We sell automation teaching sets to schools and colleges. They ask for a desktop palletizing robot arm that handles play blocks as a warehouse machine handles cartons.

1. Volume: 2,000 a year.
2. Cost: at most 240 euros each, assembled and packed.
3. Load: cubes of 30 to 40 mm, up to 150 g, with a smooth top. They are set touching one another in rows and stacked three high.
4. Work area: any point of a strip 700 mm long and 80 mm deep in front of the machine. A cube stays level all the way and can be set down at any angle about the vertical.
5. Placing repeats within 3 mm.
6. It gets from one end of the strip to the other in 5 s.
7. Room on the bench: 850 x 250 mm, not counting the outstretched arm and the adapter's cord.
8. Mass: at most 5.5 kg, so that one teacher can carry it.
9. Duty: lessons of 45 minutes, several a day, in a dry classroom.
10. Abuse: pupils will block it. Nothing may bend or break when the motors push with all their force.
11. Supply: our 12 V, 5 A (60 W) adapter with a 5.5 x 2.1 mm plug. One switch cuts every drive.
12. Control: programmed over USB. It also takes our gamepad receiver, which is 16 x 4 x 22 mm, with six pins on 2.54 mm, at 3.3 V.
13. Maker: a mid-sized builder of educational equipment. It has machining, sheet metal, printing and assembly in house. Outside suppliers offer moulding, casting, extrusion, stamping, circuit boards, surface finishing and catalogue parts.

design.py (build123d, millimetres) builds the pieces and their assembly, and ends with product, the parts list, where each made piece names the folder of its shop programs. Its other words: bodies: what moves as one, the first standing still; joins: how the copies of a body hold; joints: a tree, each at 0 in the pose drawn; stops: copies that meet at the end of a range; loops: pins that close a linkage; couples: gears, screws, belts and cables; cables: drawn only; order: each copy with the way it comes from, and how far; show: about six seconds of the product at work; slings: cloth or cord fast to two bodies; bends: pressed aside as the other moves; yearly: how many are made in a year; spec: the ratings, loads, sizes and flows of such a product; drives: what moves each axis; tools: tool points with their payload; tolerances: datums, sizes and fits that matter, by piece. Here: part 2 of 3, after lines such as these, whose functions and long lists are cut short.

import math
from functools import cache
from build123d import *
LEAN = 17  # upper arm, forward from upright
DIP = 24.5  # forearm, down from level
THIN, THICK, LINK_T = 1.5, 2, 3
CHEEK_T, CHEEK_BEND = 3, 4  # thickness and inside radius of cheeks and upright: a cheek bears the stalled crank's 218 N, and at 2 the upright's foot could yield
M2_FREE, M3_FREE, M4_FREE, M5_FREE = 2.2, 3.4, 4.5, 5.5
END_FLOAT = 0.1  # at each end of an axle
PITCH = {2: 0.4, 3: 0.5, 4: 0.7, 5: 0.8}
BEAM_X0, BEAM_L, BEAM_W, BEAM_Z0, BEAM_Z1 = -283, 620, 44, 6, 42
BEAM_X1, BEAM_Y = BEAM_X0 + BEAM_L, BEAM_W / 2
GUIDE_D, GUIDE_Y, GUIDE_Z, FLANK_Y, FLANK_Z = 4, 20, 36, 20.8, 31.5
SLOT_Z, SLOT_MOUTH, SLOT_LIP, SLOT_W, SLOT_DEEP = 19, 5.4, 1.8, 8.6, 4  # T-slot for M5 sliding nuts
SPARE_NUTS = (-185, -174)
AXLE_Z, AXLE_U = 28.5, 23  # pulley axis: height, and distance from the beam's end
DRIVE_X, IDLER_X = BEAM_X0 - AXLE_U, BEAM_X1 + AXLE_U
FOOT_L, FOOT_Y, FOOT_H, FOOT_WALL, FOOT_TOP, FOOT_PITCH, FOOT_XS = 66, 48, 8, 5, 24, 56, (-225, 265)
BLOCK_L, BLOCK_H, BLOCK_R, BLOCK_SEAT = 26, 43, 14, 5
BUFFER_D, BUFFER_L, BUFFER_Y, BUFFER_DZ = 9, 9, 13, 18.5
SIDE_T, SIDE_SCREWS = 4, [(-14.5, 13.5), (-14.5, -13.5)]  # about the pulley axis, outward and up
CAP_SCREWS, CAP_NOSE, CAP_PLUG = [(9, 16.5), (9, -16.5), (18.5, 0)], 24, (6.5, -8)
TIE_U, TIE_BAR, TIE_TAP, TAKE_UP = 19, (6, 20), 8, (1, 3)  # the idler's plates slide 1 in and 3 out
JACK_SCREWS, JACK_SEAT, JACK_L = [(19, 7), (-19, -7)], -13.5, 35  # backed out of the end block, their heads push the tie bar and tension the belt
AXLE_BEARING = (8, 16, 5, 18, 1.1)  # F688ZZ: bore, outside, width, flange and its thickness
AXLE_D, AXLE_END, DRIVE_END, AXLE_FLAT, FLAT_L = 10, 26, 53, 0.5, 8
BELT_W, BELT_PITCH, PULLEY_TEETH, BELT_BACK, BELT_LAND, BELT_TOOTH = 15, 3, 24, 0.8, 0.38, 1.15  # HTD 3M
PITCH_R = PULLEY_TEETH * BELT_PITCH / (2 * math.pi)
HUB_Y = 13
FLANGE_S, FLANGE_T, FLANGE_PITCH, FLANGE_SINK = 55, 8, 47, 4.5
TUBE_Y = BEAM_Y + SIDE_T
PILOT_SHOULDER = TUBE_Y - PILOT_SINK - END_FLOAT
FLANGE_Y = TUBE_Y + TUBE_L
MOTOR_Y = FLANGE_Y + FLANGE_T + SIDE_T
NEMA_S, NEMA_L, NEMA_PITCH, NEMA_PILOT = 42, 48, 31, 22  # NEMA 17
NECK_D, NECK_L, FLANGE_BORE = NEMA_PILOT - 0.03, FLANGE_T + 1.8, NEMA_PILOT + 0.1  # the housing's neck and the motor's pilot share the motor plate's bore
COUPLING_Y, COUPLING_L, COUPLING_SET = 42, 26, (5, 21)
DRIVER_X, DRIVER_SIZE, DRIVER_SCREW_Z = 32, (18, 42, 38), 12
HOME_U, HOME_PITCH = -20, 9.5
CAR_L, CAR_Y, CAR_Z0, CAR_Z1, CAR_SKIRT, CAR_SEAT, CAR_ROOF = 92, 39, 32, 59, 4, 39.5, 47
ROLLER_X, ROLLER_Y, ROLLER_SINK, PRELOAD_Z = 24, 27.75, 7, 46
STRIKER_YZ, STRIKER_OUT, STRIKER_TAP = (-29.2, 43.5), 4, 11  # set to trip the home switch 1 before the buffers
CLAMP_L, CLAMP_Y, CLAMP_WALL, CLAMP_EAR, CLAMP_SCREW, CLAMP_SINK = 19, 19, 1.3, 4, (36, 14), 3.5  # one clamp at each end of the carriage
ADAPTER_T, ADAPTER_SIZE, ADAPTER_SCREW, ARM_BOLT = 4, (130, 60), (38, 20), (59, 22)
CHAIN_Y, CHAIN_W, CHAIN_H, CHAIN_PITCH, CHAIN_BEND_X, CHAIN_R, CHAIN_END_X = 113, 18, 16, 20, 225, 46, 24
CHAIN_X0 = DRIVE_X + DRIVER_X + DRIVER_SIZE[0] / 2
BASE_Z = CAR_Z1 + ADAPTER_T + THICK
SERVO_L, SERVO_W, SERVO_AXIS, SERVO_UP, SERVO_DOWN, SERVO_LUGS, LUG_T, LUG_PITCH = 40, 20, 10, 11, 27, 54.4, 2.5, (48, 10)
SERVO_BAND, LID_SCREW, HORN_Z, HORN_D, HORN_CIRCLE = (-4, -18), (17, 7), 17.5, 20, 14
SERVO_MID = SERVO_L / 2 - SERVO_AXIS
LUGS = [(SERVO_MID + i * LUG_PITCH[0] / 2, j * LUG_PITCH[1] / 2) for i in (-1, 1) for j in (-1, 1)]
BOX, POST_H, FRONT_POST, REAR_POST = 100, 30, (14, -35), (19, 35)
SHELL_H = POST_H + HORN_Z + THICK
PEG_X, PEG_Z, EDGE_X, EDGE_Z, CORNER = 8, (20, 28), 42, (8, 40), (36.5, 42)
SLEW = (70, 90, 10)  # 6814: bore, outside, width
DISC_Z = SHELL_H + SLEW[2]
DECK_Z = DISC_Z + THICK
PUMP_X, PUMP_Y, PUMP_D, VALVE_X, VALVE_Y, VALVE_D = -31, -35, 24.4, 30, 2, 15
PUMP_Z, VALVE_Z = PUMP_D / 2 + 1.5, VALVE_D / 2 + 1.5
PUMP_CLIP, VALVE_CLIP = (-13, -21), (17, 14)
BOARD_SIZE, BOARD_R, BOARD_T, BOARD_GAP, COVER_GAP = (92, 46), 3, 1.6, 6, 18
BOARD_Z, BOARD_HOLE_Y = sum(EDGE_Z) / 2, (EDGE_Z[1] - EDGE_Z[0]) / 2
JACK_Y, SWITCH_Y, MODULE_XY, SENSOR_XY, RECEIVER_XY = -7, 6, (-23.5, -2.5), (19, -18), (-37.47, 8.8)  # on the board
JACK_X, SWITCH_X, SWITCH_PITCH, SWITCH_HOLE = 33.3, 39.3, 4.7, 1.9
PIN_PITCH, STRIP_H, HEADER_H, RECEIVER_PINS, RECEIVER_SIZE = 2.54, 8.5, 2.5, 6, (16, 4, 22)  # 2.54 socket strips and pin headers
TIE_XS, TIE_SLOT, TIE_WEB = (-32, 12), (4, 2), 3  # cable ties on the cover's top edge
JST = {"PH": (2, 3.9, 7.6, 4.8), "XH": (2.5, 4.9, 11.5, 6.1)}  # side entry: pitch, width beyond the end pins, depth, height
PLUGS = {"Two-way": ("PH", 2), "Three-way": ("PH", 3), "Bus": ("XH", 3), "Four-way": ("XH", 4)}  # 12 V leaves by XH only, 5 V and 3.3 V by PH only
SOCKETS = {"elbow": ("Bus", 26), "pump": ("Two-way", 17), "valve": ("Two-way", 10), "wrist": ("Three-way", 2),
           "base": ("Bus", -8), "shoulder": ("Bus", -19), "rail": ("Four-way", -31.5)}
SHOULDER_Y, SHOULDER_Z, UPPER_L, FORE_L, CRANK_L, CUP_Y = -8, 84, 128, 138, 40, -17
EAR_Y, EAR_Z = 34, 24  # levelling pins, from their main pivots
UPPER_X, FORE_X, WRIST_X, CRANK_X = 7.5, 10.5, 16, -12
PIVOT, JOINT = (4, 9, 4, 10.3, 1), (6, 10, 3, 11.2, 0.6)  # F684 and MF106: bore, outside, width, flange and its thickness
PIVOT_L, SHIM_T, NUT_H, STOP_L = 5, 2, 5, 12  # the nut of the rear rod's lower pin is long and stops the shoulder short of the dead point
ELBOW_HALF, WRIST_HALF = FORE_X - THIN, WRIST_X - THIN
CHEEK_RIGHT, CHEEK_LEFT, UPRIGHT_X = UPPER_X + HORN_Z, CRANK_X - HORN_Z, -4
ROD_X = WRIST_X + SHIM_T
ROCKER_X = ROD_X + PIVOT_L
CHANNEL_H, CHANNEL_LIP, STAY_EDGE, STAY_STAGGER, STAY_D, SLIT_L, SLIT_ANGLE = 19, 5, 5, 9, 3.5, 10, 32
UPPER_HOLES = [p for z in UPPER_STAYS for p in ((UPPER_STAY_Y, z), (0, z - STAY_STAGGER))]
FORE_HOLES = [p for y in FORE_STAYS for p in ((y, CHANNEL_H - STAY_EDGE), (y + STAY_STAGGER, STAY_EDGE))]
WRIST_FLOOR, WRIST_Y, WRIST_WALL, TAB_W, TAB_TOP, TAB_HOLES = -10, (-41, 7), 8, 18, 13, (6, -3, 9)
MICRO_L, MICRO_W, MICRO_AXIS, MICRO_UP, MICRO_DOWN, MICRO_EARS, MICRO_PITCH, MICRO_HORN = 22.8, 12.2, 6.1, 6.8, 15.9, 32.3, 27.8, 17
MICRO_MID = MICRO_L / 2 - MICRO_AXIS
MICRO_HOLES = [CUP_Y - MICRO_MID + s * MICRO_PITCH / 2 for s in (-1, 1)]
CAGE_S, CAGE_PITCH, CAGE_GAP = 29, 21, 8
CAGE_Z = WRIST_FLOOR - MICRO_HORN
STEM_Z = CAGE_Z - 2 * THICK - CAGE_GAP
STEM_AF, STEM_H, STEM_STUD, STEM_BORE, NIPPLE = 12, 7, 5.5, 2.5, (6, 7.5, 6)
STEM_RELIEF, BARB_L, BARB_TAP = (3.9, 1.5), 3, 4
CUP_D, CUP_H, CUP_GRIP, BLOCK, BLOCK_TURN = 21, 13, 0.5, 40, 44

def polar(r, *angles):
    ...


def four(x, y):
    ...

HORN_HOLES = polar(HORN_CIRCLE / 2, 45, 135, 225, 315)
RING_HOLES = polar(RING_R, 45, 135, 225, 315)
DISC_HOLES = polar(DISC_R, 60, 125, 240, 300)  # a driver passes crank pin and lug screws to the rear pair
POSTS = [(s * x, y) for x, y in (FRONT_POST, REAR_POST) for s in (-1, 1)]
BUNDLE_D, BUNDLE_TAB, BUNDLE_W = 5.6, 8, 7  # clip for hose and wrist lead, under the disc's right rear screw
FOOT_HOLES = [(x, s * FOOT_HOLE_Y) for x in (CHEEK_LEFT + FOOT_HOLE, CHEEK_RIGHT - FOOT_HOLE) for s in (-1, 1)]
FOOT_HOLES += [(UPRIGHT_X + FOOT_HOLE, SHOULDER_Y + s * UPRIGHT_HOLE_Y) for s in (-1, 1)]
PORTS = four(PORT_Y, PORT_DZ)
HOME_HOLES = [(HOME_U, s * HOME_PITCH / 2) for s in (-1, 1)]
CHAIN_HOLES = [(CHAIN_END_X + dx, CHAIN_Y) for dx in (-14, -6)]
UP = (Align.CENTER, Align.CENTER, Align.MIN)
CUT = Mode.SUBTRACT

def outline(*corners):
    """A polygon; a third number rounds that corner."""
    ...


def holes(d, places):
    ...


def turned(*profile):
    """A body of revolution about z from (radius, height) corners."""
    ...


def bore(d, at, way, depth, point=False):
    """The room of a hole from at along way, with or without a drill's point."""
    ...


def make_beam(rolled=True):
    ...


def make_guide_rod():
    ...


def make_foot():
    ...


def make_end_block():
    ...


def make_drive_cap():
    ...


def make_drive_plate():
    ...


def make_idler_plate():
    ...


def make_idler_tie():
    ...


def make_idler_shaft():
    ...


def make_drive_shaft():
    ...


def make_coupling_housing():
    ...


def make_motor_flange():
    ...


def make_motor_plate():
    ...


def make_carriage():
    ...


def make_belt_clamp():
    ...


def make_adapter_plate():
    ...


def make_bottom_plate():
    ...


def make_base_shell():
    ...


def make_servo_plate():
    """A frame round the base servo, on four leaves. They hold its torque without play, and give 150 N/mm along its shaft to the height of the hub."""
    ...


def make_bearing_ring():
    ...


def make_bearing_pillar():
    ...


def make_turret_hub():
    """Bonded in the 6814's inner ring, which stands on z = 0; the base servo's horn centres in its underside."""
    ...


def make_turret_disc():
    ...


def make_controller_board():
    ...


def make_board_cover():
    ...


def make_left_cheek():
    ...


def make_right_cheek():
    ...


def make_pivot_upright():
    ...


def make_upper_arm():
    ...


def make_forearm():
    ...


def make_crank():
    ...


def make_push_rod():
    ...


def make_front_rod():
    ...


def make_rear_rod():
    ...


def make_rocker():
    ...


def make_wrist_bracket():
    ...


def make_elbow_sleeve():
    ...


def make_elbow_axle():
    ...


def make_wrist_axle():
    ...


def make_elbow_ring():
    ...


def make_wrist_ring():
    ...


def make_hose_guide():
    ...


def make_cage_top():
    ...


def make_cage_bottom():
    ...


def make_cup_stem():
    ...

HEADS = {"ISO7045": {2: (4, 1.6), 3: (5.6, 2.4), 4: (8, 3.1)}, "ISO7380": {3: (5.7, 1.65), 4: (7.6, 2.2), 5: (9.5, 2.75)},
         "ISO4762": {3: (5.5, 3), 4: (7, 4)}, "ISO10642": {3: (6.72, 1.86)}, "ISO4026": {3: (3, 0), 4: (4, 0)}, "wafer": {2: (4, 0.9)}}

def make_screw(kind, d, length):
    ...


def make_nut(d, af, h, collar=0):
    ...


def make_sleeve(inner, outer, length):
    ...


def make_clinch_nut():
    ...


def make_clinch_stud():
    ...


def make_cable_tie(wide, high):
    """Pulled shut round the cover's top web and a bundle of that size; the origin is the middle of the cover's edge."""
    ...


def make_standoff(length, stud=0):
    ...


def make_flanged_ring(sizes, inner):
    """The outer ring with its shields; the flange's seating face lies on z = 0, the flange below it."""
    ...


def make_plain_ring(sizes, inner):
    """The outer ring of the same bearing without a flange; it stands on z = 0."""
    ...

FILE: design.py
def make_inner_ring(sizes, outer, length):
    """It lies amid a flanged outer ring."""
    low = (sizes[2] - length) / 2 - sizes[4]
    return turned((sizes[0] / 2, low), (outer / 2, low), (outer / 2, low + length), (sizes[0] / 2, low + length))


def make_slew_outer_ring():
    r, h = SLEW[1] / 2, SLEW[2]
    return turned((38.05, 0.6), (42, 0.6), (42, 0), (r - 0.5, 0), (r, 0.5), (r, h - 0.5), (r - 0.5, h), (42, h), (42, h - 0.6), (38.05, h - 0.6))


def make_roller_ring():
    with BuildPart() as ring:
        add(turned((3.05, -3), (6.5, -3), (6.5, 3), (3.05, 3)))
        Torus(ROLLER_Y - GUIDE_Y, GUIDE_D / 2 + 0.02, mode=CUT)
    return ring.part


def make_slot_nut():
    with BuildPart() as nut:
        Box(10, 8, 3.4, align=UP)
        Cylinder(2.5, 10, mode=CUT)
    return nut.part


def make_buffer():
    r = BUFFER_D / 2
    return turned((0, -5), (1.5, -5), (1.5, 0), (r, 0), (r, BUFFER_L, 1.5), (0, BUFFER_L))


def make_pulley():
    face, r = (BELT_W + 1.5) / 2, PITCH_R - BELT_LAND
    with BuildPart() as pulley:
        with BuildSketch():
            Circle(r)
            with PolarLocations(r, PULLEY_TEETH, start_angle=180 / PULLEY_TEETH):
                SlotOverall(2.6, 2.1, mode=CUT)
        extrude(amount=face, both=True)
        for s in (-1, 1):
            add(bore(26, (0, 0, s * face), (0, 0, s), 1))
        add(bore(18, (0, 0, face + 1), (0, 0, 1), 7.5))
        Cylinder(AXLE_D / 2, 50, mode=CUT)
        add(bore(4, (0, 0, HUB_Y), (0, 1, 0), 10), mode=CUT)
    return pulley.part


def make_belt():
    span = IDLER_X - DRIVE_X
    half = span + math.pi * PITCH_R

    def point(s, h):
        """s along the pitch line from the top of the drive pulley, h outside it."""
        side, s = divmod(s, half)
        turn = max(s - span, 0) / PITCH_R
        x, z = min(s, span) - span / 2 + (PITCH_R + h) * math.sin(turn), (PITCH_R + h) * math.cos(turn)
        return (-x, -z) if side else (x, z)

    tooth = ((-1, 0), (-0.5, BELT_TOOTH), (0.5, BELT_TOOTH), (1, 0))
    teeth = [point((k + 0.5) * BELT_PITCH + u, -BELT_LAND - h) for k in range(round(2 * half / BELT_PITCH)) for u, h in tooth]
    with BuildSketch(Plane.XZ) as back:
        SlotCenterToCenter(span, 2 * (PITCH_R + BELT_BACK))
    with BuildPart() as belt:
        extrude(Face(back.sketch.face().outer_wire(), [Wire.make_polygon([(x, 0, z) for x, z in teeth])]).translate((0, -BELT_W / 2, 0)), amount=BELT_W, dir=(0, 1, 0), clean=False)
    return belt.part


def make_coupling():
    with BuildPart() as coupling:
        add(turned((4, 0), (9.5, 0), (9.5, 9), (9, 9), (9, 17), (9.5, 17), (9.5, COUPLING_L), (2.5, COUPLING_L), (2.5, 13), (4, 13)))
        add([bore(4, (0, 0, z), (0, 1, 0), 10) for z in COUPLING_SET], mode=CUT)
    return coupling.part


def make_stepper():
    with BuildPart() as motor:
        for start, length, corner in ((0, 9, 4), (9, NEMA_L - 19, 5.5), (NEMA_L - 10, 10, 4)):
            with BuildSketch(Plane.XY.offset(-start)) as section:
                Rectangle(NEMA_S, NEMA_S)
                chamfer(section.vertices(), corner)
            extrude(amount=-length)
        Cylinder(NECK_D / 2, 2, align=UP)  # 22 h9
        add(bore(5.2, (0, 0, 2), (0, 0, -1), 8), mode=CUT)
        add([bore(3, (x, y, 0), (0, 0, -1), 5) for x, y in four(NEMA_PITCH / 2, NEMA_PITCH / 2)], mode=CUT)
    return motor.part


def make_stepper_shaft():
    with BuildPart() as shaft:
        add(bore(5, (0, 0, -5.8), (0, 0, 1), 29.8))
        with Locations((0, 4.5, 17)):
            Box(5, 5, 16, mode=CUT)
    return shaft.part


def make_stepper_driver():
    with BuildPart() as case:
        Box(*DRIVER_SIZE, align=(Align.CENTER, Align.MIN, Align.CENTER))
        fillet(case.edges().filter_by(Axis.Y), 2)
        add([bore(3, (0, 0, s * DRIVER_SCREW_Z), (0, 1, 0), 6) for s in (-1, 1)], mode=CUT)
        add([bore(3, (DRIVER_SIZE[0] / 2, CHAIN_Y - MOTOR_Y + s * 5, -5), (-1, 0, 0), 6) for s in (-1, 1)], mode=CUT)
    return case.part


def make_home_switch():
    with BuildPart() as switch:
        with BuildSketch():
            with Locations((2.2, 0)):
                Rectangle(10.2, 19.8)
            add(holes(2.3, [(0, s * HOME_PITCH / 2) for s in (-1, 1)]), mode=CUT)
        extrude(amount=6.4)
        with Locations(*[(-4.9, y, 3.2) for y in (-6.5, 0, 6.5)]):
            Box(4, 0.6, 3)
        add(make_home_lever(), mode=CUT)
    return switch.part


def make_home_lever():
    with BuildPart() as lever:
        with BuildSketch(Plane.XY.offset(1.4)):
            add(outline((2.5, -9), (8.3, -9), (14.3, 17), (14, 17), (8.07, -8.7), (2.5, -8.7)))
        extrude(amount=3.6)
    return lever.part


def chain_links():
    """The middle of each link as (x, z, angle): along the table, round the bend, and back to the carriage."""
    low, end = CHAIN_H / 2, (CHAIN_END_X, BASE_Z - THICK + CHAIN_H / 2)
    centre = (CHAIN_BEND_X, low + CHAIN_R)
    reach = math.dist(centre, end)
    slope = math.asin(CHAIN_R / reach) - math.atan2(end[1] - centre[1], centre[0] - end[0])
    run, bend, back = CHAIN_BEND_X - CHAIN_X0 - 2, CHAIN_R * (math.pi + slope), math.sqrt(reach ** 2 - CHAIN_R ** 2)
    count = round((run + bend + back) / CHAIN_PITCH)
    for k in range(count):
        s = (k + 0.5) * (run + bend + back) / count
        turn, beyond = min(max(s - run, 0), bend) / CHAIN_R, min(s - run, 0) + max(s - run - bend, 0)
        yield centre[0] + CHAIN_R * math.sin(turn) + beyond * math.cos(turn), centre[1] - CHAIN_R * math.cos(turn) + beyond * math.sin(turn), math.degrees(turn)


def make_drag_chain():
    links, deck = list(chain_links()), BASE_Z - THICK
    with BuildPart() as chain:
        with BuildSketch(Plane.XZ):
            with Locations(*[Location((x, z), a) for x, z, a in links]):
                SlotOverall(CHAIN_PITCH + 12, CHAIN_H)
            with Locations((CHAIN_X0 - 10, 0)):
                Rectangle(20, 60, mode=CUT)
            with Locations((CHAIN_END_X, deck - 5)):
                Rectangle(40, 10, mode=CUT)
            add(outline((CHAIN_X0, 0), (CHAIN_X0 + 10, 0), (CHAIN_X0 + 10, CHAIN_H), (CHAIN_X0 + 2, CHAIN_H), (CHAIN_X0 + 2, AXLE_Z), (CHAIN_X0, AXLE_Z)))
            add(outline((CHAIN_END_X - 18, deck), (CHAIN_END_X + 6, deck), (CHAIN_END_X + 6, deck + 2), (CHAIN_END_X - 18, deck + 2)))
        extrude(amount=CHAIN_W / 2, both=True)
        with BuildSketch(Plane.XZ):
            with Locations(*[Location((x, z), a) for x, z, a in links]):
                SlotOverall(CHAIN_PITCH + 14, CHAIN_H - 5)
            with Locations(*[Location((x, z), a) * Pos(CHAIN_PITCH / 2, CHAIN_H / 2) for x, z, a in links[:-1]]):
                Rectangle(5, 10)
        extrude(amount=CHAIN_W / 2 - 2, both=True, mode=CUT)
        add([bore(M3_FREE, (CHAIN_X0, s * 5, AXLE_Z - 5), (1, 0, 0), 2) for s in (-1, 1)], mode=CUT)
        add([bore(M3_FREE, (x, 0, deck), (0, 0, 1), 2) for x, _ in CHAIN_HOLES], mode=CUT)
    return chain.part


def servo_section(top, bottom):
    with BuildPart() as slab:
        with BuildSketch(Plane.XY.offset(top)):
            with Locations((SERVO_MID, 0)):
                RectangleRounded(SERVO_L, SERVO_W, 1.5)
        extrude(amount=bottom - top)
    return slab.part


def make_servo_case():
    with BuildPart() as case:
        add(servo_section(SERVO_UP, SERVO_BAND[0]))
        chamfer(case.edges().group_by(Axis.Z)[-1], 0.8)
        with BuildSketch():
            with Locations((SERVO_MID, 0)):
                RectangleRounded(SERVO_LUGS, SERVO_W - 1.5, 2)
            add(holes(4.3, LUGS), mode=CUT)
        extrude(amount=-LUG_T)
        add(bore(13, (0, 0, SERVO_UP), (0, 0, 1), 1.5))
        add(bore(6.1, (0, 0, SERVO_UP + 1.5), (0, 0, -1), 6), mode=CUT)
    return case.part


def make_servo_middle():
    return servo_section(*SERVO_BAND)


SERVO_PORTS = [((-SERVO_AXIS + 1.5, 0), 0), ((SERVO_L - SERVO_AXIS - 1.5, 0), 0), ((SERVO_MID - 4, SERVO_W / 2 - 1.5), 90), ((SERVO_MID - 4, 1.5 - SERVO_W / 2), 90)]
SERVO_PORT_Z = SERVO_BAND[1] - 2.5


def make_servo_sockets():
    with BuildPart() as sockets:
        with Locations(*[Location((*p, SERVO_PORT_Z), (0, 0, a)) for p, a in SERVO_PORTS]):
            Box(3, 9, 5)
        with Locations(*[Location((*p, SERVO_PORT_Z), (0, 0, a)) * Pos(s, 0) for (p, a), s in zip(SERVO_PORTS, (-1, 0, 1, -1)) if s]):
            Box(2, 6.5, 2.5, mode=CUT)
    return sockets.part


def make_servo_lid():
    with BuildPart() as lid:
        add(servo_section(SERVO_BAND[1], -SERVO_DOWN))
        chamfer(lid.edges().group_by(Axis.Z)[0], 0.8)
        with Locations(*[Location((*p, SERVO_PORT_Z), (0, 0, a)) for p, a in SERVO_PORTS]):
            Box(3, 9, 5, mode=CUT)
        for x, y in four(*LID_SCREW):  # the sunk heads of the case's screws
            head = Plane((SERVO_MID + x, y, 0.3 - SERVO_DOWN), z_dir=(0, 0, 1))
            add(head.location * turned((0, -0.3), (1.8, -0.3), (1.8, 1), (1.5, 1), (1.5, 0.3), (1.1, 0), (0, 0)), mode=CUT)
            with BuildSketch(head):
                Rectangle(1.7, 0.4)
                Rectangle(0.4, 1.7)
            extrude(amount=0.7, mode=CUT)
    return lid.part


def spline(d, low, high):
    with BuildPart() as shaft:
        add(bore(d, (0, 0, low), (0, 0, 1), high - low))
        with Locations((d - 0.4, 0, high)):
            Box(d, d, 7, mode=CUT)
    return shaft.part


def make_servo_output():
    with BuildPart() as output:
        add(spline(5.9, SERVO_UP - 4.3, HORN_Z - 1))  # 25 teeth
        add(bore(3, (0, 0, HORN_Z - 1), (0, 0, -1), 6), mode=CUT)
    return output.part


def make_servo_horn():
    with BuildPart() as horn:
        add(turned((1.6, HORN_Z), (HORN_D / 2, HORN_Z), (HORN_D / 2, HORN_Z - 3), (4.5, HORN_Z - 3), (4.5, SERVO_UP + 2), (1.6, SERVO_UP + 2)))
        add(spline(5.9, SERVO_UP, HORN_Z - 1), mode=CUT)
        add([bore(3, (*p, HORN_Z), (0, 0, -1), 3) for p in HORN_HOLES], mode=CUT)
    return horn.part


def make_micro_case():
    with BuildPart() as case:
        with BuildSketch(Plane.XY.offset(-MICRO_DOWN)):
            with Locations((MICRO_MID, 0)):
                RectangleRounded(MICRO_L, MICRO_W, 0.8)
        extrude(amount=MICRO_DOWN + MICRO_UP)
        with BuildSketch():
            with Locations((MICRO_MID, 0)):
                RectangleRounded(MICRO_EARS, MICRO_W, 1)
            add(holes(M2_FREE, [(CUP_Y - y, 0) for y in MICRO_HOLES]), mode=CUT)
        extrude(amount=2.5)
        with BuildSketch(Plane.XY.offset(MICRO_UP)):
            Circle(5.8)
            add(holes(5.6, [(6.6, 0)]))
        extrude(amount=4)
        add(bore(5, (0, 0, MICRO_UP + 4), (0, 0, -1), 3), mode=CUT)
    return case.part


def make_micro_output():
    with BuildPart() as output:
        add(spline(4.8, MICRO_UP + 1.2, MICRO_HORN - 2))  # 21 teeth
        add(bore(2, (0, 0, MICRO_HORN - 2), (0, 0, -1), 4.5), mode=CUT)
    return output.part


def make_micro_horn():
    r, top = HORN_D / 2, MICRO_HORN
    with BuildPart() as horn:
        add(turned((1.1, top), (r, top), (r, top - 2.5), (r - 0.5, top - 3), (4, top - 3), (4, top - 5.5), (1.1, top - 5.5)))
        add(spline(4.8, MICRO_UP, top - 2), mode=CUT)
        add([bore(2, (*p, top), (0, 0, -1), 3) for p in polar(HORN_CIRCLE / 2, 0, 90, 180, 270)], mode=CUT)
    return horn.part


def make_suction_cup():
    """The bellows as the vacuum draws them in, 6 shorter than free. The bore is as moulded; the stem's nipple stretches it by a fifth."""
    neck, barb, r, seat = NIPPLE[0] / 2 - CUP_GRIP, NIPPLE[1] / 2 - CUP_GRIP, CUP_D / 2, -NIPPLE[2]
    inside = [(neck, 0), (neck, seat + BARB_L), (barb, seat + BARB_L), (barb, seat + BARB_L - 0.5), (neck - 0.25, seat), (neck - 0.25, seat - 1), (6, seat - 2.2), (r - 2.5, seat - 3.3), (5, seat - 4.6), (r - 1.5, -CUP_H)]
    return turned(*inside, (r, -CUP_H), (r, 0.4 - CUP_H), (7.2, seat - 4.6), (r, seat - 3.6), (r, seat - 3), (7, seat - 0.8), (7, -0.6), (6.4, 0))


def make_hose_barb():
    with BuildPart() as barb:
        with BuildSketch():
            RegularPolygon(2.5, 6, major_radius=False)
        extrude(amount=2)
        add(turned((0, -3), (1.5, -3), (1.5, 5), (1.9, 5), (1.4, 8), (0, 8)))
        Cylinder(0.8, 20, mode=CUT)
    return barb.part


def make_pump():
    with BuildPart() as pump:
        add(turned((0, 0), (PUMP_D / 2, 0, 1.5), (PUMP_D / 2, 31), (13.5, 31), (13.5, 58, 1.5), (0, 58)))
        add([bore(4, (0, y, 58), (0, 0, 1), 6) for y in (-5, 5)])
        add([bore(2, (0, y, 64), (0, 0, -1), 10) for y in (-5, 5)], mode=CUT)
    return pump.part


def make_valve():
    with BuildPart() as valve:
        add(turned((1, -5), (1.8, -5), (1.8, 0), (VALVE_D / 2, 0, 1), (VALVE_D / 2, 22, 1), (1.8, 22), (1.8, 27), (1, 27)))
        add(bore(3, (0, 0, 19), (0, 1, 0), 11))  # vent
        add(bore(1.5, (0, 0, 19), (0, 1, 0), 11), mode=CUT)
    return valve.part


def make_p_clip(d, tab, width=9):
    """Round a can that lies along y; the screw stands at the origin, tab from its axis."""
    with BuildPart() as clip:
        with BuildSketch(Plane.XZ):
            add(holes(d + 3, [(tab, d / 2 + 1.5)]))
            add(outline((-4, 0), (tab, 0), (tab, 2), (-4, 2)))
            add(holes(d, [(tab, d / 2 + 1.5)]), mode=CUT)
        extrude(amount=width / 2, both=True)
        add(bore(M3_FREE, (0, 0, 0), (0, 0, 1), 2), mode=CUT)
    return clip.part


def make_power_jack():
    with BuildPart() as jack:
        Box(14, 9, 11, align=(Align.MAX, Align.CENTER, Align.MIN))
        add(bore(5.6, (0, 0, 6.5), (-1, 0, 0), 10), mode=CUT)
    return jack.part


def make_power_plug():
    return turned((0, -9.5), (2.75, -9.5), (2.75, 0), (4.5, 0), (5, 2), (5, 18), (3.2, 22), (2.5, 31), (0, 31))


def make_ferrite():
    return turned((1.7, -19), (2.8, -19), (3.4, -13), (6.5, -13, 1.5), (6.5, 13, 1.5), (3.4, 13), (2.8, 19), (1.7, 19))


def make_power_switch():
    """The origin is its middle pin."""
    with BuildPart() as switch:
        with Locations((4.5, 0, 0)):
            Box(6.4, 12.7, 6.6, align=UP)
        with Locations((9.7, 2, 3.3)):
            Box(4, 3.8, 3.8)
        with Locations(*[(0.45, k * SWITCH_PITCH, 0) for k in (-1, 0, 1)]):
            Box(1.7, 1.3, 3.7, align=UP)
    return switch.part


def make_esp32_module():
    """On its pin headers, in two socket strips."""
    deck = STRIP_H + HEADER_H
    with BuildPart() as module:
        with Locations((0, -3 * PIN_PITCH, 0), (0, 3 * PIN_PITCH, 0)):
            Box(15 * PIN_PITCH, PIN_PITCH, deck, align=UP)
        with Locations((0, 0, deck)):
            Box(43, 18, 1.2, align=UP)
        with Locations((13, 0, deck + 1.2)):
            Box(14, 11, 2, align=UP)
        with Locations((-19, 0, deck + 1.2)):
            Box(7.4, 9, 3.2, align=UP)  # USB
    return module.part


def header_pins(side):
    with BuildPart() as pins:
        with Locations((0, 0, STRIP_H - 3)), GridLocations(PIN_PITCH, 1, RECEIVER_PINS, 1):
            Box(side, side, 6)
    return pins.solids()


def make_receiver_socket():
    with BuildPart() as socket:
        Box(RECEIVER_PINS * PIN_PITCH, PIN_PITCH, STRIP_H, align=UP)
        add(header_pins(0.6), mode=CUT)
    return socket.part


def make_gamepad_receiver():
    with BuildPart() as receiver:
        with Locations((0, 0, STRIP_H)):
            Box(*RECEIVER_SIZE, align=UP)
        fillet(receiver.edges().filter_by(Axis.Y).group_by(Axis.Z)[-1], 3)
        add(header_pins(0.64))
    return receiver.part


def jst(kind):
    """Width, depth and height of that socket."""
    series, ways = PLUGS[kind]
    pitch, ends, depth, height = JST[series]
    return pitch * (ways - 1) + ends, depth, height


def make_socket(kind):
    width, depth, height = jst(kind)
    with BuildPart() as socket:
        Box(width, depth, height, align=(Align.CENTER, Align.MAX, Align.MIN))
        with Locations((0, 0, height / 2)):
            Box(width - 1.3, 10, height - 1.4, mode=CUT)
        with Locations((0, 0, height - 0.4)):
            Box(1.6, 10, 1, mode=CUT)
    return socket.part


def make_plug(kind):
    width, _, height = jst(kind)
    with BuildPart() as plug:
        with Locations((0, -1.5, height / 2)):
            Box(width - 1.26, 7, height - 1.4)
        with Locations((0, -1.5, height - 0.45)):
            Box(1.6, 7, 0.7)
    return plug.part


def make_block():
    with BuildPart() as block:
        Box(BLOCK, BLOCK, BLOCK, align=(Align.CENTER, Align.CENTER, Align.MAX))
        fillet(block.edges(), 1)
    return block.part


# ======== places
X, Y, Z = Vector(1, 0, 0), Vector(0, 1, 0), Vector(0, 0, 1)


def at(x, y, z, way=Z, x_dir=None):
    """A place whose z axis points along way."""
    return Plane((x, y, z), x_dir=x_dir or (Y if abs(way.X) else X), z_dir=way).location


def spot(place, x=0, y=0, z=0):
    return (place * Pos(x, y, z)).position


def drive_face(y):
    return at(DRIVE_X, y, AXLE_Z, Y, -X)


def idler_face(y):
    return at(IDLER_X, y, AXLE_Z, -Y)


BASE = Pos(0, 0, BASE_Z)
SHOULDER = BASE * Pos(0, SHOULDER_Y, SHOULDER_Z)
UPPER, CRANK = SHOULDER * Rot(LEAN, 0, 0), SHOULDER * Rot(DIP, 0, 0)
ELBOW = Pos(spot(UPPER, z=UPPER_L))
FORE = ELBOW * Rot(DIP, 0, 0)
WRIST = Pos(spot(FORE, y=-FORE_L))
TOOL = WRIST * Pos(0, CUP_Y, 0)
CRANK_PIN, TAIL_PIN = Pos(spot(CRANK, y=CRANK_L)), Pos(spot(FORE, y=CRANK_L))
CHEEK_PIN, REAR_PIN = SHOULDER * Pos(0, EAR_Y, EAR_Z), ELBOW * Pos(0, EAR_Y, EAR_Z)
FRONT_PIN, EAR_PIN = ELBOW * Pos(0, -EAR_Y, EAR_Z), WRIST * Pos(0, -EAR_Y, EAR_Z)
PUSH_X, LEVEL_X = CRANK_X + THICK + 1.5, ROCKER_X - 1.5
ENDS = [at(DRIVE_X, 0, AXLE_Z, Z, -X), at(IDLER_X, 0, AXLE_Z)]
AXLE_SEATS = [at(x, s * (BEAM_Y - END_FLOAT), AXLE_Z, s * Y) for x, s in ((DRIVE_X, -1), (IDLER_X, -1), (IDLER_X, 1))]
FEET = [(x, s) for x in FOOT_XS for s in (-1, 1)]
FOOT_SCREWS = [(x + k * FOOT_PITCH / 2, s) for x, s in FEET for k in (-1, 1)]
MOTOR = at(DRIVE_X, MOTOR_Y, AXLE_Z, -Y)
HOME = at(DRIVE_X - HOME_U, -TUBE_Y, AXLE_Z, -Y)
ROLLERS = [Pos(x, y, GUIDE_Z) for x, y in four(ROLLER_X, ROLLER_Y)]
SERVOS = [BASE * at(0, 0, POST_H, Z, Y), SHOULDER * at(CHEEK_RIGHT, 0, 0, -X), SHOULDER * at(CHEEK_LEFT, 0, 0, X)]
OUTPUTS = [SERVOS[0], UPPER * at(CHEEK_RIGHT, 0, 0, -X), CRANK * at(CHEEK_LEFT, 0, 0, X)]
MICRO = TOOL * at(0, 0, WRIST_FLOOR, -Z, -Y)
BOARD = BASE * at(0, BOX / 2 + BOARD_GAP, BOARD_Z, Y, -X)
PARTS = BOARD * Pos(0, 0, BOARD_T)
PORT = {name: PARTS * Pos(x, BOARD_SIZE[1] / 2) for name, (_, x) in SOCKETS.items()}
JACK = PARTS * Pos(BOARD_SIZE[0] / 2 + 1, JACK_Y)
TIES = [BASE * Pos(-x, BOX / 2 + BOARD_GAP + BOARD_T + COVER_GAP + THICK / 2, BOARD_Z + BOARD_SIZE[1] / 2) for x in TIE_XS]
FERRITE = Pos(-144, 62, 66) * Rot(0, -104, 0)
PUMP = BASE * at(PUMP_X, PUMP_Y, PUMP_Z, Y, -X)
VALVE = BASE * at(VALVE_X, VALVE_Y, VALVE_Z, Y, -X)
BUNDLE = BASE * at(*DISC_HOLES[0], DECK_Z, Z, -X)

# Each bearing of the linkage: its seat, the piece that it sits in, that piece's body, and the body of the screw or axle through it.
PIVOTS = [(SHOULDER * at(UPRIGHT_X, 0, 0, X), "Pivot upright-1", "turret", "upper arm"),
          (CRANK_PIN * at(PUSH_X, 0, 0, X), "Push rod-1", "push rod", "crank"),
          (TAIL_PIN * at(PUSH_X + LINK_T, 0, 0, -X), "Push rod-1", "push rod", "forearm"),
          (ELBOW * at(ROCKER_X, 0, 0, X), "Rocker-1", "rocker", "forearm"),
          (CHEEK_PIN * at(LEVEL_X - LINK_T, 0, 0, X), "Rear rod-1", "rear rod", "turret"),
          (REAR_PIN * at(LEVEL_X, 0, 0, -X), "Rear rod-1", "rear rod", "rocker"),
          (FRONT_PIN * at(LEVEL_X, 0, 0, -X), "Front rod-1", "front rod", "rocker"),
          (EAR_PIN * at(LEVEL_X, 0, 0, -X), "Front rod-1", "front rod", "wrist")]
JOINTS = [(place * at(s * x, 0, 0, -s * X), *rest) for place, x, *rest in ((ELBOW, UPPER_X, "Upper arm-1", "upper arm", "forearm"), (WRIST, FORE_X, "Forearm-1", "forearm", "wrist")) for s in (-1, 1)]
BEARINGS = {"Pivot": PIVOTS, "Joint": JOINTS}


def ports(kind):
    return [PORT[name] for name, (other, _) in SOCKETS.items() if other == kind]


def copies(piece, *numbers):
    """Names of the copies first to last, or of one."""
    return [f"{piece}-{k}" for k in range(numbers[0], numbers[-1] + 1)]


def placed(shape, places):
    return [place * shape for place in places]


if __name__ == "__main__":
    screw = make_screw
    assembly = Compound(children=[
        Pos(BEAM_X0, 0, 0) * make_beam(),  # Beam-1
        *placed(make_guide_rod(), [Pos(BEAM_X0 + 0.5, s * GUIDE_Y, GUIDE_Z) for s in (-1, 1)]),  # Guide rod
        *placed(make_foot(), [at(x, 0, 0, Z, s * X) for x, s in FEET]),  # Foot
        *placed(make_slot_nut(), [at(x, s * (BEAM_Y - SLOT_LIP), SLOT_Z, -s * Y) for x, s in FOOT_SCREWS] + [at(x, SLOT_LIP - BEAM_Y, SLOT_Z - 0.3, Y) for x in SPARE_NUTS]),  # Slot nut
        *placed(screw("ISO7380", 5, 10), [at(x, s * (BEAM_Y + FOOT_WALL), SLOT_Z, s * Y) for x, s in FOOT_SCREWS]),  # Foot screw
        *placed(make_end_block(), ENDS),  # End block
        *placed(screw("ISO4762", 4, 14), [e * at(BLOCK_SEAT - AXLE_U, y, z, X) for e in ENDS for y, z in PORTS]),  # Block screw
        *placed(make_buffer(), [e * at(-AXLE_U, s * BUFFER_Y, BUFFER_DZ, -X) for e in ENDS for s in (-1, 1)]),  # Buffer
        ENDS[0] * make_drive_cap(),  # Drive cap-1
        *placed(make_drive_plate(), [drive_face(-TUBE_Y), drive_face(BEAM_Y)]),  # Drive side plate
        *placed(make_idler_plate(), [idler_face(-BEAM_Y), idler_face(TUBE_Y)]),  # Idler side plate
        *placed(screw("ISO7380", 4, 12), [e * at(u, s * TUBE_Y, z, s * Y) for e, s in ((ENDS[0], 1), (ENDS[1], -1), (ENDS[1], 1)) for u, z in SIDE_SCREWS]),  # Side plate screw
        *placed(screw("ISO7380", 3, 10), [ENDS[0] * at(u, TUBE_Y, z, Y) for u, z in CAP_SCREWS]),  # Cap screw
        ENDS[0] * Pos(*CAP_PLUG, BLOCK_H / 2) * screw("ISO7380", 3, 6),  # Cap plug screw-1
        ENDS[1] * Pos(TIE_U, 0, 0) * make_idler_tie(),  # Idler tie-1
        *placed(screw("ISO4762", 3, JACK_L), [ENDS[1] * at(TIE_U - TIE_BAR[0] / 2 - HEADS["ISO4762"][3][1], y, z, X) for y, z in JACK_SCREWS]),  # Jack screw
        *placed(screw("ISO7380", 3, 10), [ENDS[1] * at(TIE_U, s * TUBE_Y, 0, s * Y) for s in (-1, 1)]),  # Tie screw
        *placed(make_flanged_ring(AXLE_BEARING, 10.5), AXLE_SEATS),  # Axle bearing outer
        *placed(make_inner_ring(AXLE_BEARING, 10.4, AXLE_BEARING[2]), AXLE_SEATS),  # Axle bearing inner
        drive_face(PILOT_SHOULDER) * make_plain_ring(AXLE_BEARING, 10.5),  # Pilot bearing outer-1
        drive_face(PILOT_SHOULDER) * make_sleeve(AXLE_BEARING[0], 10.4, AXLE_BEARING[2]),  # Pilot bearing inner-1
        drive_face(0) * make_drive_shaft(),  # Drive shaft-1
        at(IDLER_X, 0, AXLE_Z, Y, -X) * make_idler_shaft(),  # Idler shaft-1
        *placed(make_pulley(), [at(x, 0, AXLE_Z, Y, -X) for x in (DRIVE_X, IDLER_X)]),  # Pulley
        *placed(screw("ISO4026", 4, 4), [Pos(x, HUB_Y, AXLE_Z + AXLE_D / 2 - AXLE_FLAT + 4) for x in (DRIVE_X, IDLER_X)]),  # Pulley set screw
        Pos((DRIVE_X + IDLER_X) / 2, 0, AXLE_Z) * make_belt(),  # Belt-1
        drive_face(COUPLING_Y) * make_coupling(),  # Coupling-1
        *placed(screw("ISO4026", 4, 6), [Pos(DRIVE_X, COUPLING_Y + y, AXLE_Z + d / 2 - AXLE_FLAT + 6) for y, d in zip(COUPLING_SET, (AXLE_BEARING[0], 5))]),  # Coupling set screw

        drive_face(TUBE_Y) * make_coupling_housing(),  # Coupling housing-1
        drive_face(FLANGE_Y) * make_motor_flange(),  # Motor flange-1
        *placed(screw("ISO4762", 4, 60), [drive_face(FLANGE_Y + FLANGE_T - FLANGE_SINK) * Pos(*p) for p in SIDE_SCREWS]),  # Housing bolt
        *placed(screw("ISO4762", 3, 60), [drive_face(FLANGE_Y + FLANGE_T - FLANGE_SINK + 1) * Pos(*p) for p in CAP_SCREWS[:2]]),  # Cap bolt
        MOTOR * make_motor_plate(),  # Motor plate-1
        *placed(screw("ISO4762", 4, 14), [drive_face(MOTOR_Y) * Pos(*p) for p in four(FLANGE_PITCH / 2, FLANGE_PITCH / 2)]),  # Motor plate screw
        MOTOR * make_stepper(),  # Stepper motor-1
        MOTOR * make_stepper_shaft(),  # Stepper shaft-1
        *placed(screw("ISO10642", 3, 8), [MOTOR * Pos(*p, SIDE_T) for p in four(NEMA_PITCH / 2, NEMA_PITCH / 2)]),  # Motor screw
        Pos(DRIVE_X + DRIVER_X, MOTOR_Y, AXLE_Z) * make_stepper_driver(),  # Stepper driver-1
        *placed(screw("ISO7380", 3, 8), [MOTOR * Pos(DRIVER_X, s * DRIVER_SCREW_Z, SIDE_T) for s in (-1, 1)]),  # Driver screw
        HOME * make_home_switch(),  # Home switch-1
        HOME * make_home_lever(),  # Home switch lever-1
        *placed(screw("ISO7045", 2, 10), [HOME * Pos(0, z, 6.4) for _, z in HOME_HOLES]),  # Switch screw
        Pos(0, CHAIN_Y, 0) * make_drag_chain(),  # Drag chain-1
        *placed(screw("ISO7380", 3, 6), [at(CHAIN_X0 + 2, CHAIN_Y + s * 5, AXLE_Z - 5, X) for s in (-1, 1)] + [Pos(*p, BASE_Z) for p in CHAIN_HOLES]),  # Chain screw
        make_carriage(),  # Carriage-1
        *placed(make_roller_ring(), ROLLERS),  # Guide roller
        *placed(make_sleeve(4, 6, 7), [r * Pos(0, 0, -3.5) for r in ROLLERS]),  # Guide roller hub
        *placed(screw("ISO4762", 4, 25), [Pos(*p, CAR_Z1 - ROLLER_SINK) for p in four(ROLLER_X, ROLLER_Y)]),  # Roller bolt
        *placed(make_nut(4, 7, 3.2, NUT_H), [r * at(0, 0, -3.5, -Z) for r in ROLLERS]),  # Roller nut
        *placed(screw("ISO4026", 3, 8), [at(i * ROLLER_X, s * (ROLLER_Y + 2 + 8), PRELOAD_Z, s * Y) for s in (-1, 1) for i in (-1, 1)]),  # Preload screw
        at(-CAR_L / 2 - STRIKER_OUT, *STRIKER_YZ, -X) * screw("ISO4026", 3, 12),  # Home striker-1
        *placed(make_belt_clamp(), [Pos(s * CLAMP_SCREW[0], 0, 0) for s in (-1, 1)]),  # Belt clamp
        *placed(screw("ISO4762", 3, 12), [Pos(*p, CAR_Z1 - CLAMP_SINK) for p in four(*CLAMP_SCREW)]),  # Clamp screw
        Pos(0, 0, CAR_Z1) * make_adapter_plate(),  # Adapter plate-1
        *placed(screw("ISO10642", 3, 8), [Pos(*p, CAR_Z1 + ADAPTER_T) for p in four(*ADAPTER_SCREW)]),  # Adapter screw
        BASE * Pos(0, 0, -THICK) * make_bottom_plate(),  # Bottom plate-1
        *placed(screw("ISO7380", 4, 6), [BASE * Pos(*p) for p in four(*ARM_BOLT)]),  # Arm bolt with thread lock
        *placed(make_standoff(POST_H), [BASE * Pos(*p) for p in POSTS]),  # Servo standoff
        *placed(make_standoff(SHELL_H - THIN), [BASE * Pos(*p) for p in four(*CORNER)]),  # Corner standoff
        *placed(screw("ISO7380", 3, 8), [BASE * at(*p, -THICK, -Z) for p in POSTS + four(*CORNER)]),  # Bottom screw
        BASE * Pos(0, 0, POST_H) * make_servo_plate(),  # Servo plate-1
        *placed(screw("ISO7380", 3, 8), [BASE * Pos(*p, POST_H + THIN) for p in POSTS]),  # Servo plate screw
        PUMP * make_pump(),  # Vacuum pump-1
        BASE * at(*PUMP_CLIP, 0, Z, -X) * make_p_clip(PUMP_D, PUMP_CLIP[0] - PUMP_X),  # Pump clip-1
        VALVE * make_valve(),  # Release valve-1
        BASE * Pos(*VALVE_CLIP) * make_p_clip(VALVE_D, VALVE_X - VALVE_CLIP[0]),  # Valve clip-1
        *placed(make_clinch_stud(), [BASE * Pos(*p, -THICK) for p in (PUMP_CLIP, VALVE_CLIP)]),  # Clip stud
        *placed(make_nut(3, 5.5, 2.4, 4), [BASE * Pos(*p, 2) for p in (PUMP_CLIP, VALVE_CLIP)]),  # Clip nut
        BASE * make_base_shell(),  # Base shell-1
        *placed(make_clinch_nut(), [BASE * at(*p, SHELL_H - THIN, -Z) for p in RING_HOLES] + [BASE * at(x, BOX / 2 - THIN, BOARD_Z + z, -Y) for x, z in four(EDGE_X, BOARD_HOLE_Y)]),  # Clinch nut
        *placed(screw("ISO7380", 3, 6), [BASE * Pos(*p, SHELL_H) for p in four(*CORNER)]),  # Shell screw
        *placed(make_standoff(BOARD_GAP, 4), [BOARD * Pos(*p, -BOARD_GAP) for p in four(EDGE_X, BOARD_HOLE_Y)]),  # Board standoff
        BOARD * make_controller_board(),  # Controller board-1
        PARTS * Pos(*MODULE_XY) * make_esp32_module(),  # ESP32 module-1
        JACK * make_power_jack(),  # Power jack-1
        PARTS * Pos(SWITCH_X, SWITCH_Y) * make_power_switch(),  # Power switch-1
        PARTS * Pos(*RECEIVER_XY) * make_receiver_socket(),  # Receiver socket-1
        PARTS * Pos(*RECEIVER_XY) * make_gamepad_receiver(),  # Gamepad receiver-1
        *placed(make_socket("Two-way"), ports("Two-way")),  # Two-way socket
        *placed(make_socket("Three-way"), ports("Three-way")),  # Three-way socket
        *placed(make_socket("Bus"), ports("Bus")),  # Bus socket
        *placed(make_socket("Four-way"), ports("Four-way")),  # Four-way socket
        *placed(make_plug("Two-way"), ports("Two-way")),  # Two-way plug
        *placed(make_plug("Three-way"), ports("Three-way")),  # Three-way plug
        *placed(make_plug("Bus"), ports("Bus")),  # Bus plug
        *placed(make_plug("Four-way"), ports("Four-way")),  # Four-way plug
        JACK * at(0, 0, 6.5, X) * make_power_plug(),  # Power plug-1
        FERRITE * make_ferrite(),  # Ferrite-1
        *placed(make_standoff(COVER_GAP, 5), [PARTS * Pos(*p) for p in four(EDGE_X, BOARD_HOLE_Y)]),  # Cover standoff
        PARTS * Pos(0, 0, COVER_GAP) * make_board_cover(),  # Board cover-1
        *placed(screw("ISO7380", 3, 6), [PARTS * Pos(*p, COVER_GAP + THICK) for p in four(EDGE_X, BOARD_HOLE_Y)]),  # Cover screw
        TIES[0] * make_cable_tie(5.6, 5.6),  # Hose tie-1
        TIES[1] * make_cable_tie(THICK + 0.2, 1.6),  # Lead tie-1
        *placed(make_servo_case(), SERVOS),  # Servo case
        *placed(make_servo_middle(), SERVOS),  # Servo middle
        *placed(make_servo_lid(), SERVOS),  # Servo lid
        *placed(make_servo_sockets(), SERVOS),  # Servo sockets
        *placed(make_servo_output(), OUTPUTS),  # Servo output
        *placed(make_servo_horn(), OUTPUTS),  # Servo horn
        *placed(screw("ISO7380", 4, 8), [s * at(*p, -LUG_T, -Z) for s in SERVOS for p in LUGS]),  # Lug screw
        *placed(make_nut(4, 7, 3.2), [SERVOS[0] * at(*p, THIN, Z, Y) for p in LUGS]),  # Lug nut
        *placed(screw("ISO7380", 3, 6), [h * Pos(0, 0, HORN_Z) for h in OUTPUTS]),  # Spline screw
        *placed(screw("ISO7380", 3, 5), [h * Pos(*p, HORN_Z + THICK) for h in OUTPUTS for p in HORN_HOLES]),  # Horn screw
        BASE * Pos(0, 0, SHELL_H) * make_turret_hub(),  # Turret hub-1
        BASE * Pos(0, 0, SHELL_H) * make_slew_outer_ring(),  # Slewing bearing outer-1
        BASE * Pos(0, 0, SHELL_H) * make_sleeve(SLEW[0], SLEW[0] + 6, SLEW[2]),  # Slewing bearing inner-1
        *placed(make_bearing_pillar(), [BASE * Pos(*p, SHELL_H) for p in RING_HOLES]),  # Bearing pillar
        BASE * Pos(0, 0, DISC_Z) * make_bearing_ring(),  # Bearing ring-1
        BASE * Pos(0, 0, DISC_Z) * make_turret_disc(),  # Turret disc-1
        *placed(screw("ISO7045", 3, 16), [BASE * Pos(*p, DECK_Z) for p in RING_HOLES]),  # Bearing screw
        BUNDLE * make_p_clip(BUNDLE_D, BUNDLE_TAB, BUNDLE_W),  # Hose clip-1
        *placed(screw("ISO7045", 3, 10), [BUNDLE * Pos(0, 0, 2)] + [BASE * Pos(*p, DECK_Z) for p in DISC_HOLES[1:]]),  # Disc screw
        BASE * make_left_cheek(),  # Left cheek-1
        BASE * make_right_cheek(),  # Right cheek-1
        BASE * make_pivot_upright(),  # Pivot upright-1
        *placed(screw("ISO7380", 3, 10), [BASE * at(*p, DISC_Z, -Z) for p in FOOT_HOLES]),  # Cheek screw
        UPPER * make_upper_arm(),  # Upper arm-1
        *placed(make_sleeve(2, STAY_D, 2 * (UPPER_X - THICK)), [UPPER * at(THICK - UPPER_X, *p, X) for p in UPPER_HOLES]),  # Upper arm stay
        FORE * make_forearm(),  # Forearm-1
        *placed(make_sleeve(2, STAY_D, 2 * (FORE_X - THIN)), [FORE * at(THIN - FORE_X, *p, X) for p in FORE_HOLES]),  # Forearm stay
        *placed(screw("wafer", 2, 5), [f * at(s * x, *p, s * X) for f, x, ps in ((UPPER, UPPER_X, UPPER_HOLES), (FORE, FORE_X, FORE_HOLES)) for s in (-1, 1) for p in ps]),  # Stay screw
        CRANK * at(CRANK_X, 0, 0, X) * make_crank(),  # Crank-1
        CRANK_PIN * Rot(LEAN + 90, 0, 0) * at(PUSH_X, 0, 0, X) * make_push_rod(),  # Push rod-1
        CHEEK_PIN * Rot(LEAN + 90, 0, 0) * at(LEVEL_X - LINK_T, 0, 0, X) * make_rear_rod(),  # Rear rod-1
        EAR_PIN * Rot(DIP, 0, 0) * at(LEVEL_X - LINK_T, 0, 0, X) * make_front_rod(),  # Front rod-1
        ELBOW * at(ROCKER_X, 0, 0, X) * make_rocker(),  # Rocker-1
        *placed(make_flanged_ring(PIVOT, 5.7), [p[0] for p in PIVOTS]),  # Pivot bearing outer
        *placed(make_inner_ring(PIVOT, 5.6, PIVOT_L), [p[0] for p in PIVOTS]),  # Pivot bearing inner
        *placed(make_flanged_ring(JOINT, 7.1), [p[0] for p in JOINTS]),  # Joint bearing outer
        *placed(make_inner_ring(JOINT, 7, JOINT[2]), [p[0] for p in JOINTS]),  # Joint bearing inner
        UPPER * at(-UPPER_X, 0, 0, -X) * screw("ISO7380", 4, 12),  # Shoulder screw-1
        UPPER * at(THICK - UPPER_X + PIVOT_L, 0, 0, X) * make_nut(4, 7, 3.2),  # Shoulder nut-1
        CHEEK_PIN * at(CHEEK_RIGHT - CHEEK_T - PIVOT_L, 0, 0, -X) * make_nut(4, 7, STOP_L),  # Shoulder stop-1
        ELBOW * at(0, 0, 0, X) * make_elbow_axle(),  # Elbow axle-1
        ELBOW * at(ELBOW_HALF, 0, 0, -X) * make_elbow_ring(),  # Elbow ring-1
        ELBOW * at(0, 0, 0, X) * make_hose_guide(),  # Hose guide-1
        ELBOW * at(FORE_X, 0, 0, X) * make_elbow_sleeve(),  # Elbow sleeve-1
        ELBOW * at(ROCKER_X + PIVOT_L - 1.5, 0, 0, X) * screw("ISO7045", 4, 25),  # Rocker screw-1
        *placed(screw("ISO7045", 4, 10), [ELBOW * at(-FORE_X, 0, 0, -X)] + [WRIST * at(s * WRIST_X, 0, 0, s * X) for s in (-1, 1)]),  # Short pivot screw
        *placed(screw("ISO7045", 4, 14), [CRANK_PIN * at(CRANK_X, 0, 0, -X), TAIL_PIN * at(-FORE_X, 0, 0, -X)] + [p * at(ROCKER_X + LINK_T, 0, 0, X) for p in (REAR_PIN, FRONT_PIN)]),  # Pivot screw
        *placed(screw("ISO7045", 4, 16), [CHEEK_PIN * at(CHEEK_RIGHT, 0, 0, X), EAR_PIN * at(ROCKER_X, 0, 0, X)]),  # Long pivot screw
        *placed(make_nut(4, 7, 3.2, NUT_H), [p * at(x + PIVOT_L, 0, 0, X) for p, x in ((CRANK_PIN, CRANK_X + THICK), (TAIL_PIN, -ELBOW_HALF))] + [p * at(ROD_X, 0, 0, -X) for p in (REAR_PIN, FRONT_PIN)] + [EAR_PIN * at(WRIST_HALF, 0, 0, -X)]),  # Pivot nut
        WRIST * make_wrist_bracket(),  # Wrist bracket-1
        WRIST * at(0, 0, 0, X) * make_wrist_axle(),  # Wrist axle-1
        WRIST * at(WRIST_HALF, 0, 0, -X) * make_wrist_ring(),  # Wrist ring-1
        EAR_PIN * at(WRIST_X, 0, 0, X) * make_sleeve(4.1, 7, SHIM_T),  # Pivot spacer-1
        MICRO * make_micro_case(),  # Micro servo case-1
        MICRO * make_micro_output(),  # Micro servo output-1
        MICRO * make_micro_horn(),  # Micro servo horn-1
        *placed(screw("ISO7045", 2, 6), [WRIST * Pos(0, y, WRIST_FLOOR + THIN) for y in MICRO_HOLES]),  # Micro lug screw
        *placed(make_nut(2, 4, 1.6), [WRIST * at(0, y, WRIST_FLOOR - 2.5, -Z) for y in MICRO_HOLES]),  # Micro lug nut
        MICRO * Pos(0, 0, MICRO_HORN) * screw("ISO7045", 2, 5),  # Micro spline screw-1
        TOOL * Pos(0, 0, CAGE_Z - THICK) * make_cage_top(),  # Cage top plate-1
        *placed(screw("ISO7045", 2, 5), [MICRO * Pos(*p, MICRO_HORN + THICK) for p in polar(HORN_CIRCLE / 2, 0, 90, 180, 270)]),  # Micro horn screw
        *placed(make_sleeve(3.2, 7, CAGE_GAP), [TOOL * Pos(*p, STEM_Z + THICK) for p in four(CAGE_PITCH / 2, CAGE_PITCH / 2)]),  # Cage spacer
        TOOL * Pos(0, 0, STEM_Z) * make_cage_bottom(),  # Cage bottom plate-1
        *placed(screw("ISO7380", 3, 12), [TOOL * at(*p, STEM_Z, -Z) for p in four(CAGE_PITCH / 2, CAGE_PITCH / 2)]),  # Cage screw
        TOOL * Pos(0, 0, STEM_Z) * make_cup_stem(),  # Cup stem-1
        TOOL * Pos(0, 0, STEM_Z + THICK) * make_nut(5, 8, 2.5),  # Stem nut-1
        TOOL * at(0, STEM_AF / 2, STEM_Z - STEM_H / 2, Y) * make_hose_barb(),  # Hose barb-1
        TOOL * Pos(0, 0, STEM_Z - STEM_H) * make_suction_cup(),  # Suction cup-1
        TOOL * Pos(0, 0, STEM_Z - STEM_H - CUP_H) * Rot(0, 0, BLOCK_TURN) * make_block(),  # Block-1
    ])


# ======== product
GREEN, BLACK, BRIGHT = "#35a52c anodised aluminium", "#18181a anodised aluminium", "stainless steel"
SHEET, PROFILE, PLATE = "aluminium 5052-H32", "aluminium 6063-T6", "aluminium 6061-T6"
BUS_SERVO = "serial bus servo HTS-35H, 9 to 12.6 V, 3.4 N m, 240 deg, metal gears, potentiometer"
MICRO_SERVO = "hobby servo micro LFD-01M, 5 V, 0.18 N m, 180 deg, metal gears, potentiometer"
STEPPER = "hybrid stepper motor NEMA 17, 48 long, 1.8 deg, 0.55 N m, 1.5 A"
PIVOT_BEARING, JOINT_BEARING = "flanged ball bearing F684ZZEE 4 x 9 x 4, inner ring extended to 5", "flanged ball bearing MF106ZZ 6 x 10 x 3"
SLEW_BEARING, END_BEARING, PILOT_BEARING = "thin section ball bearing 6814ZZ 70 x 90 x 10", "flanged ball bearing F688ZZ 8 x 16 x 5", "ball bearing 688ZZ 8 x 16 x 5"
ROLLER, MICROSWITCH = "track roller bearing LFR50/4 4 x 13 x 6, U groove, inner ring 7 wide", "subminiature microswitch with long lever of 27 mm, 20 x 10, 5 A"


def thread(d, start, end, male=False):
    return {"male": male, "d": d, "pitch": PITCH[d], "from": list(start), "to": list(end)}


def axial(d, z0, z1, male=False, x=0, y=0):
    return thread(d, (x, y, z0), (x, y, z1), male)


def made(name, material, finish, **more):
    return {name: {"folder": name.lower().replace(" ", "_"), "material": material, "finish": finish, **more}}


def bought(name, what, material, finish, grams, **more):
    return {name: {"bought": what, "material": material, "finish": finish, "grams": grams, **more}}


def standard(what, *names, finish=BRIGHT):
    return {name: {"bought": what, "finish": finish} for name in names}


def standoff(name, length, grams, stud=0):
    lower = axial(3, 0, -stud, True) if stud else axial(3, 0, 7)
    return bought(name, f"hexagon standoff M3 x {length:g}, {'male' if stud else 'female'}-female, 5 across flats", "brass", "brass", grams, threads=[lower, axial(3, length, length - min(length - 1.5, 7))])


def tapped_spacer(name, d, length, finish, grams):
    return bought(name, f"round spacer M{d} x {length:g}, tapped through", "aluminium", finish, grams, threads=[axial(d, 0, length)])
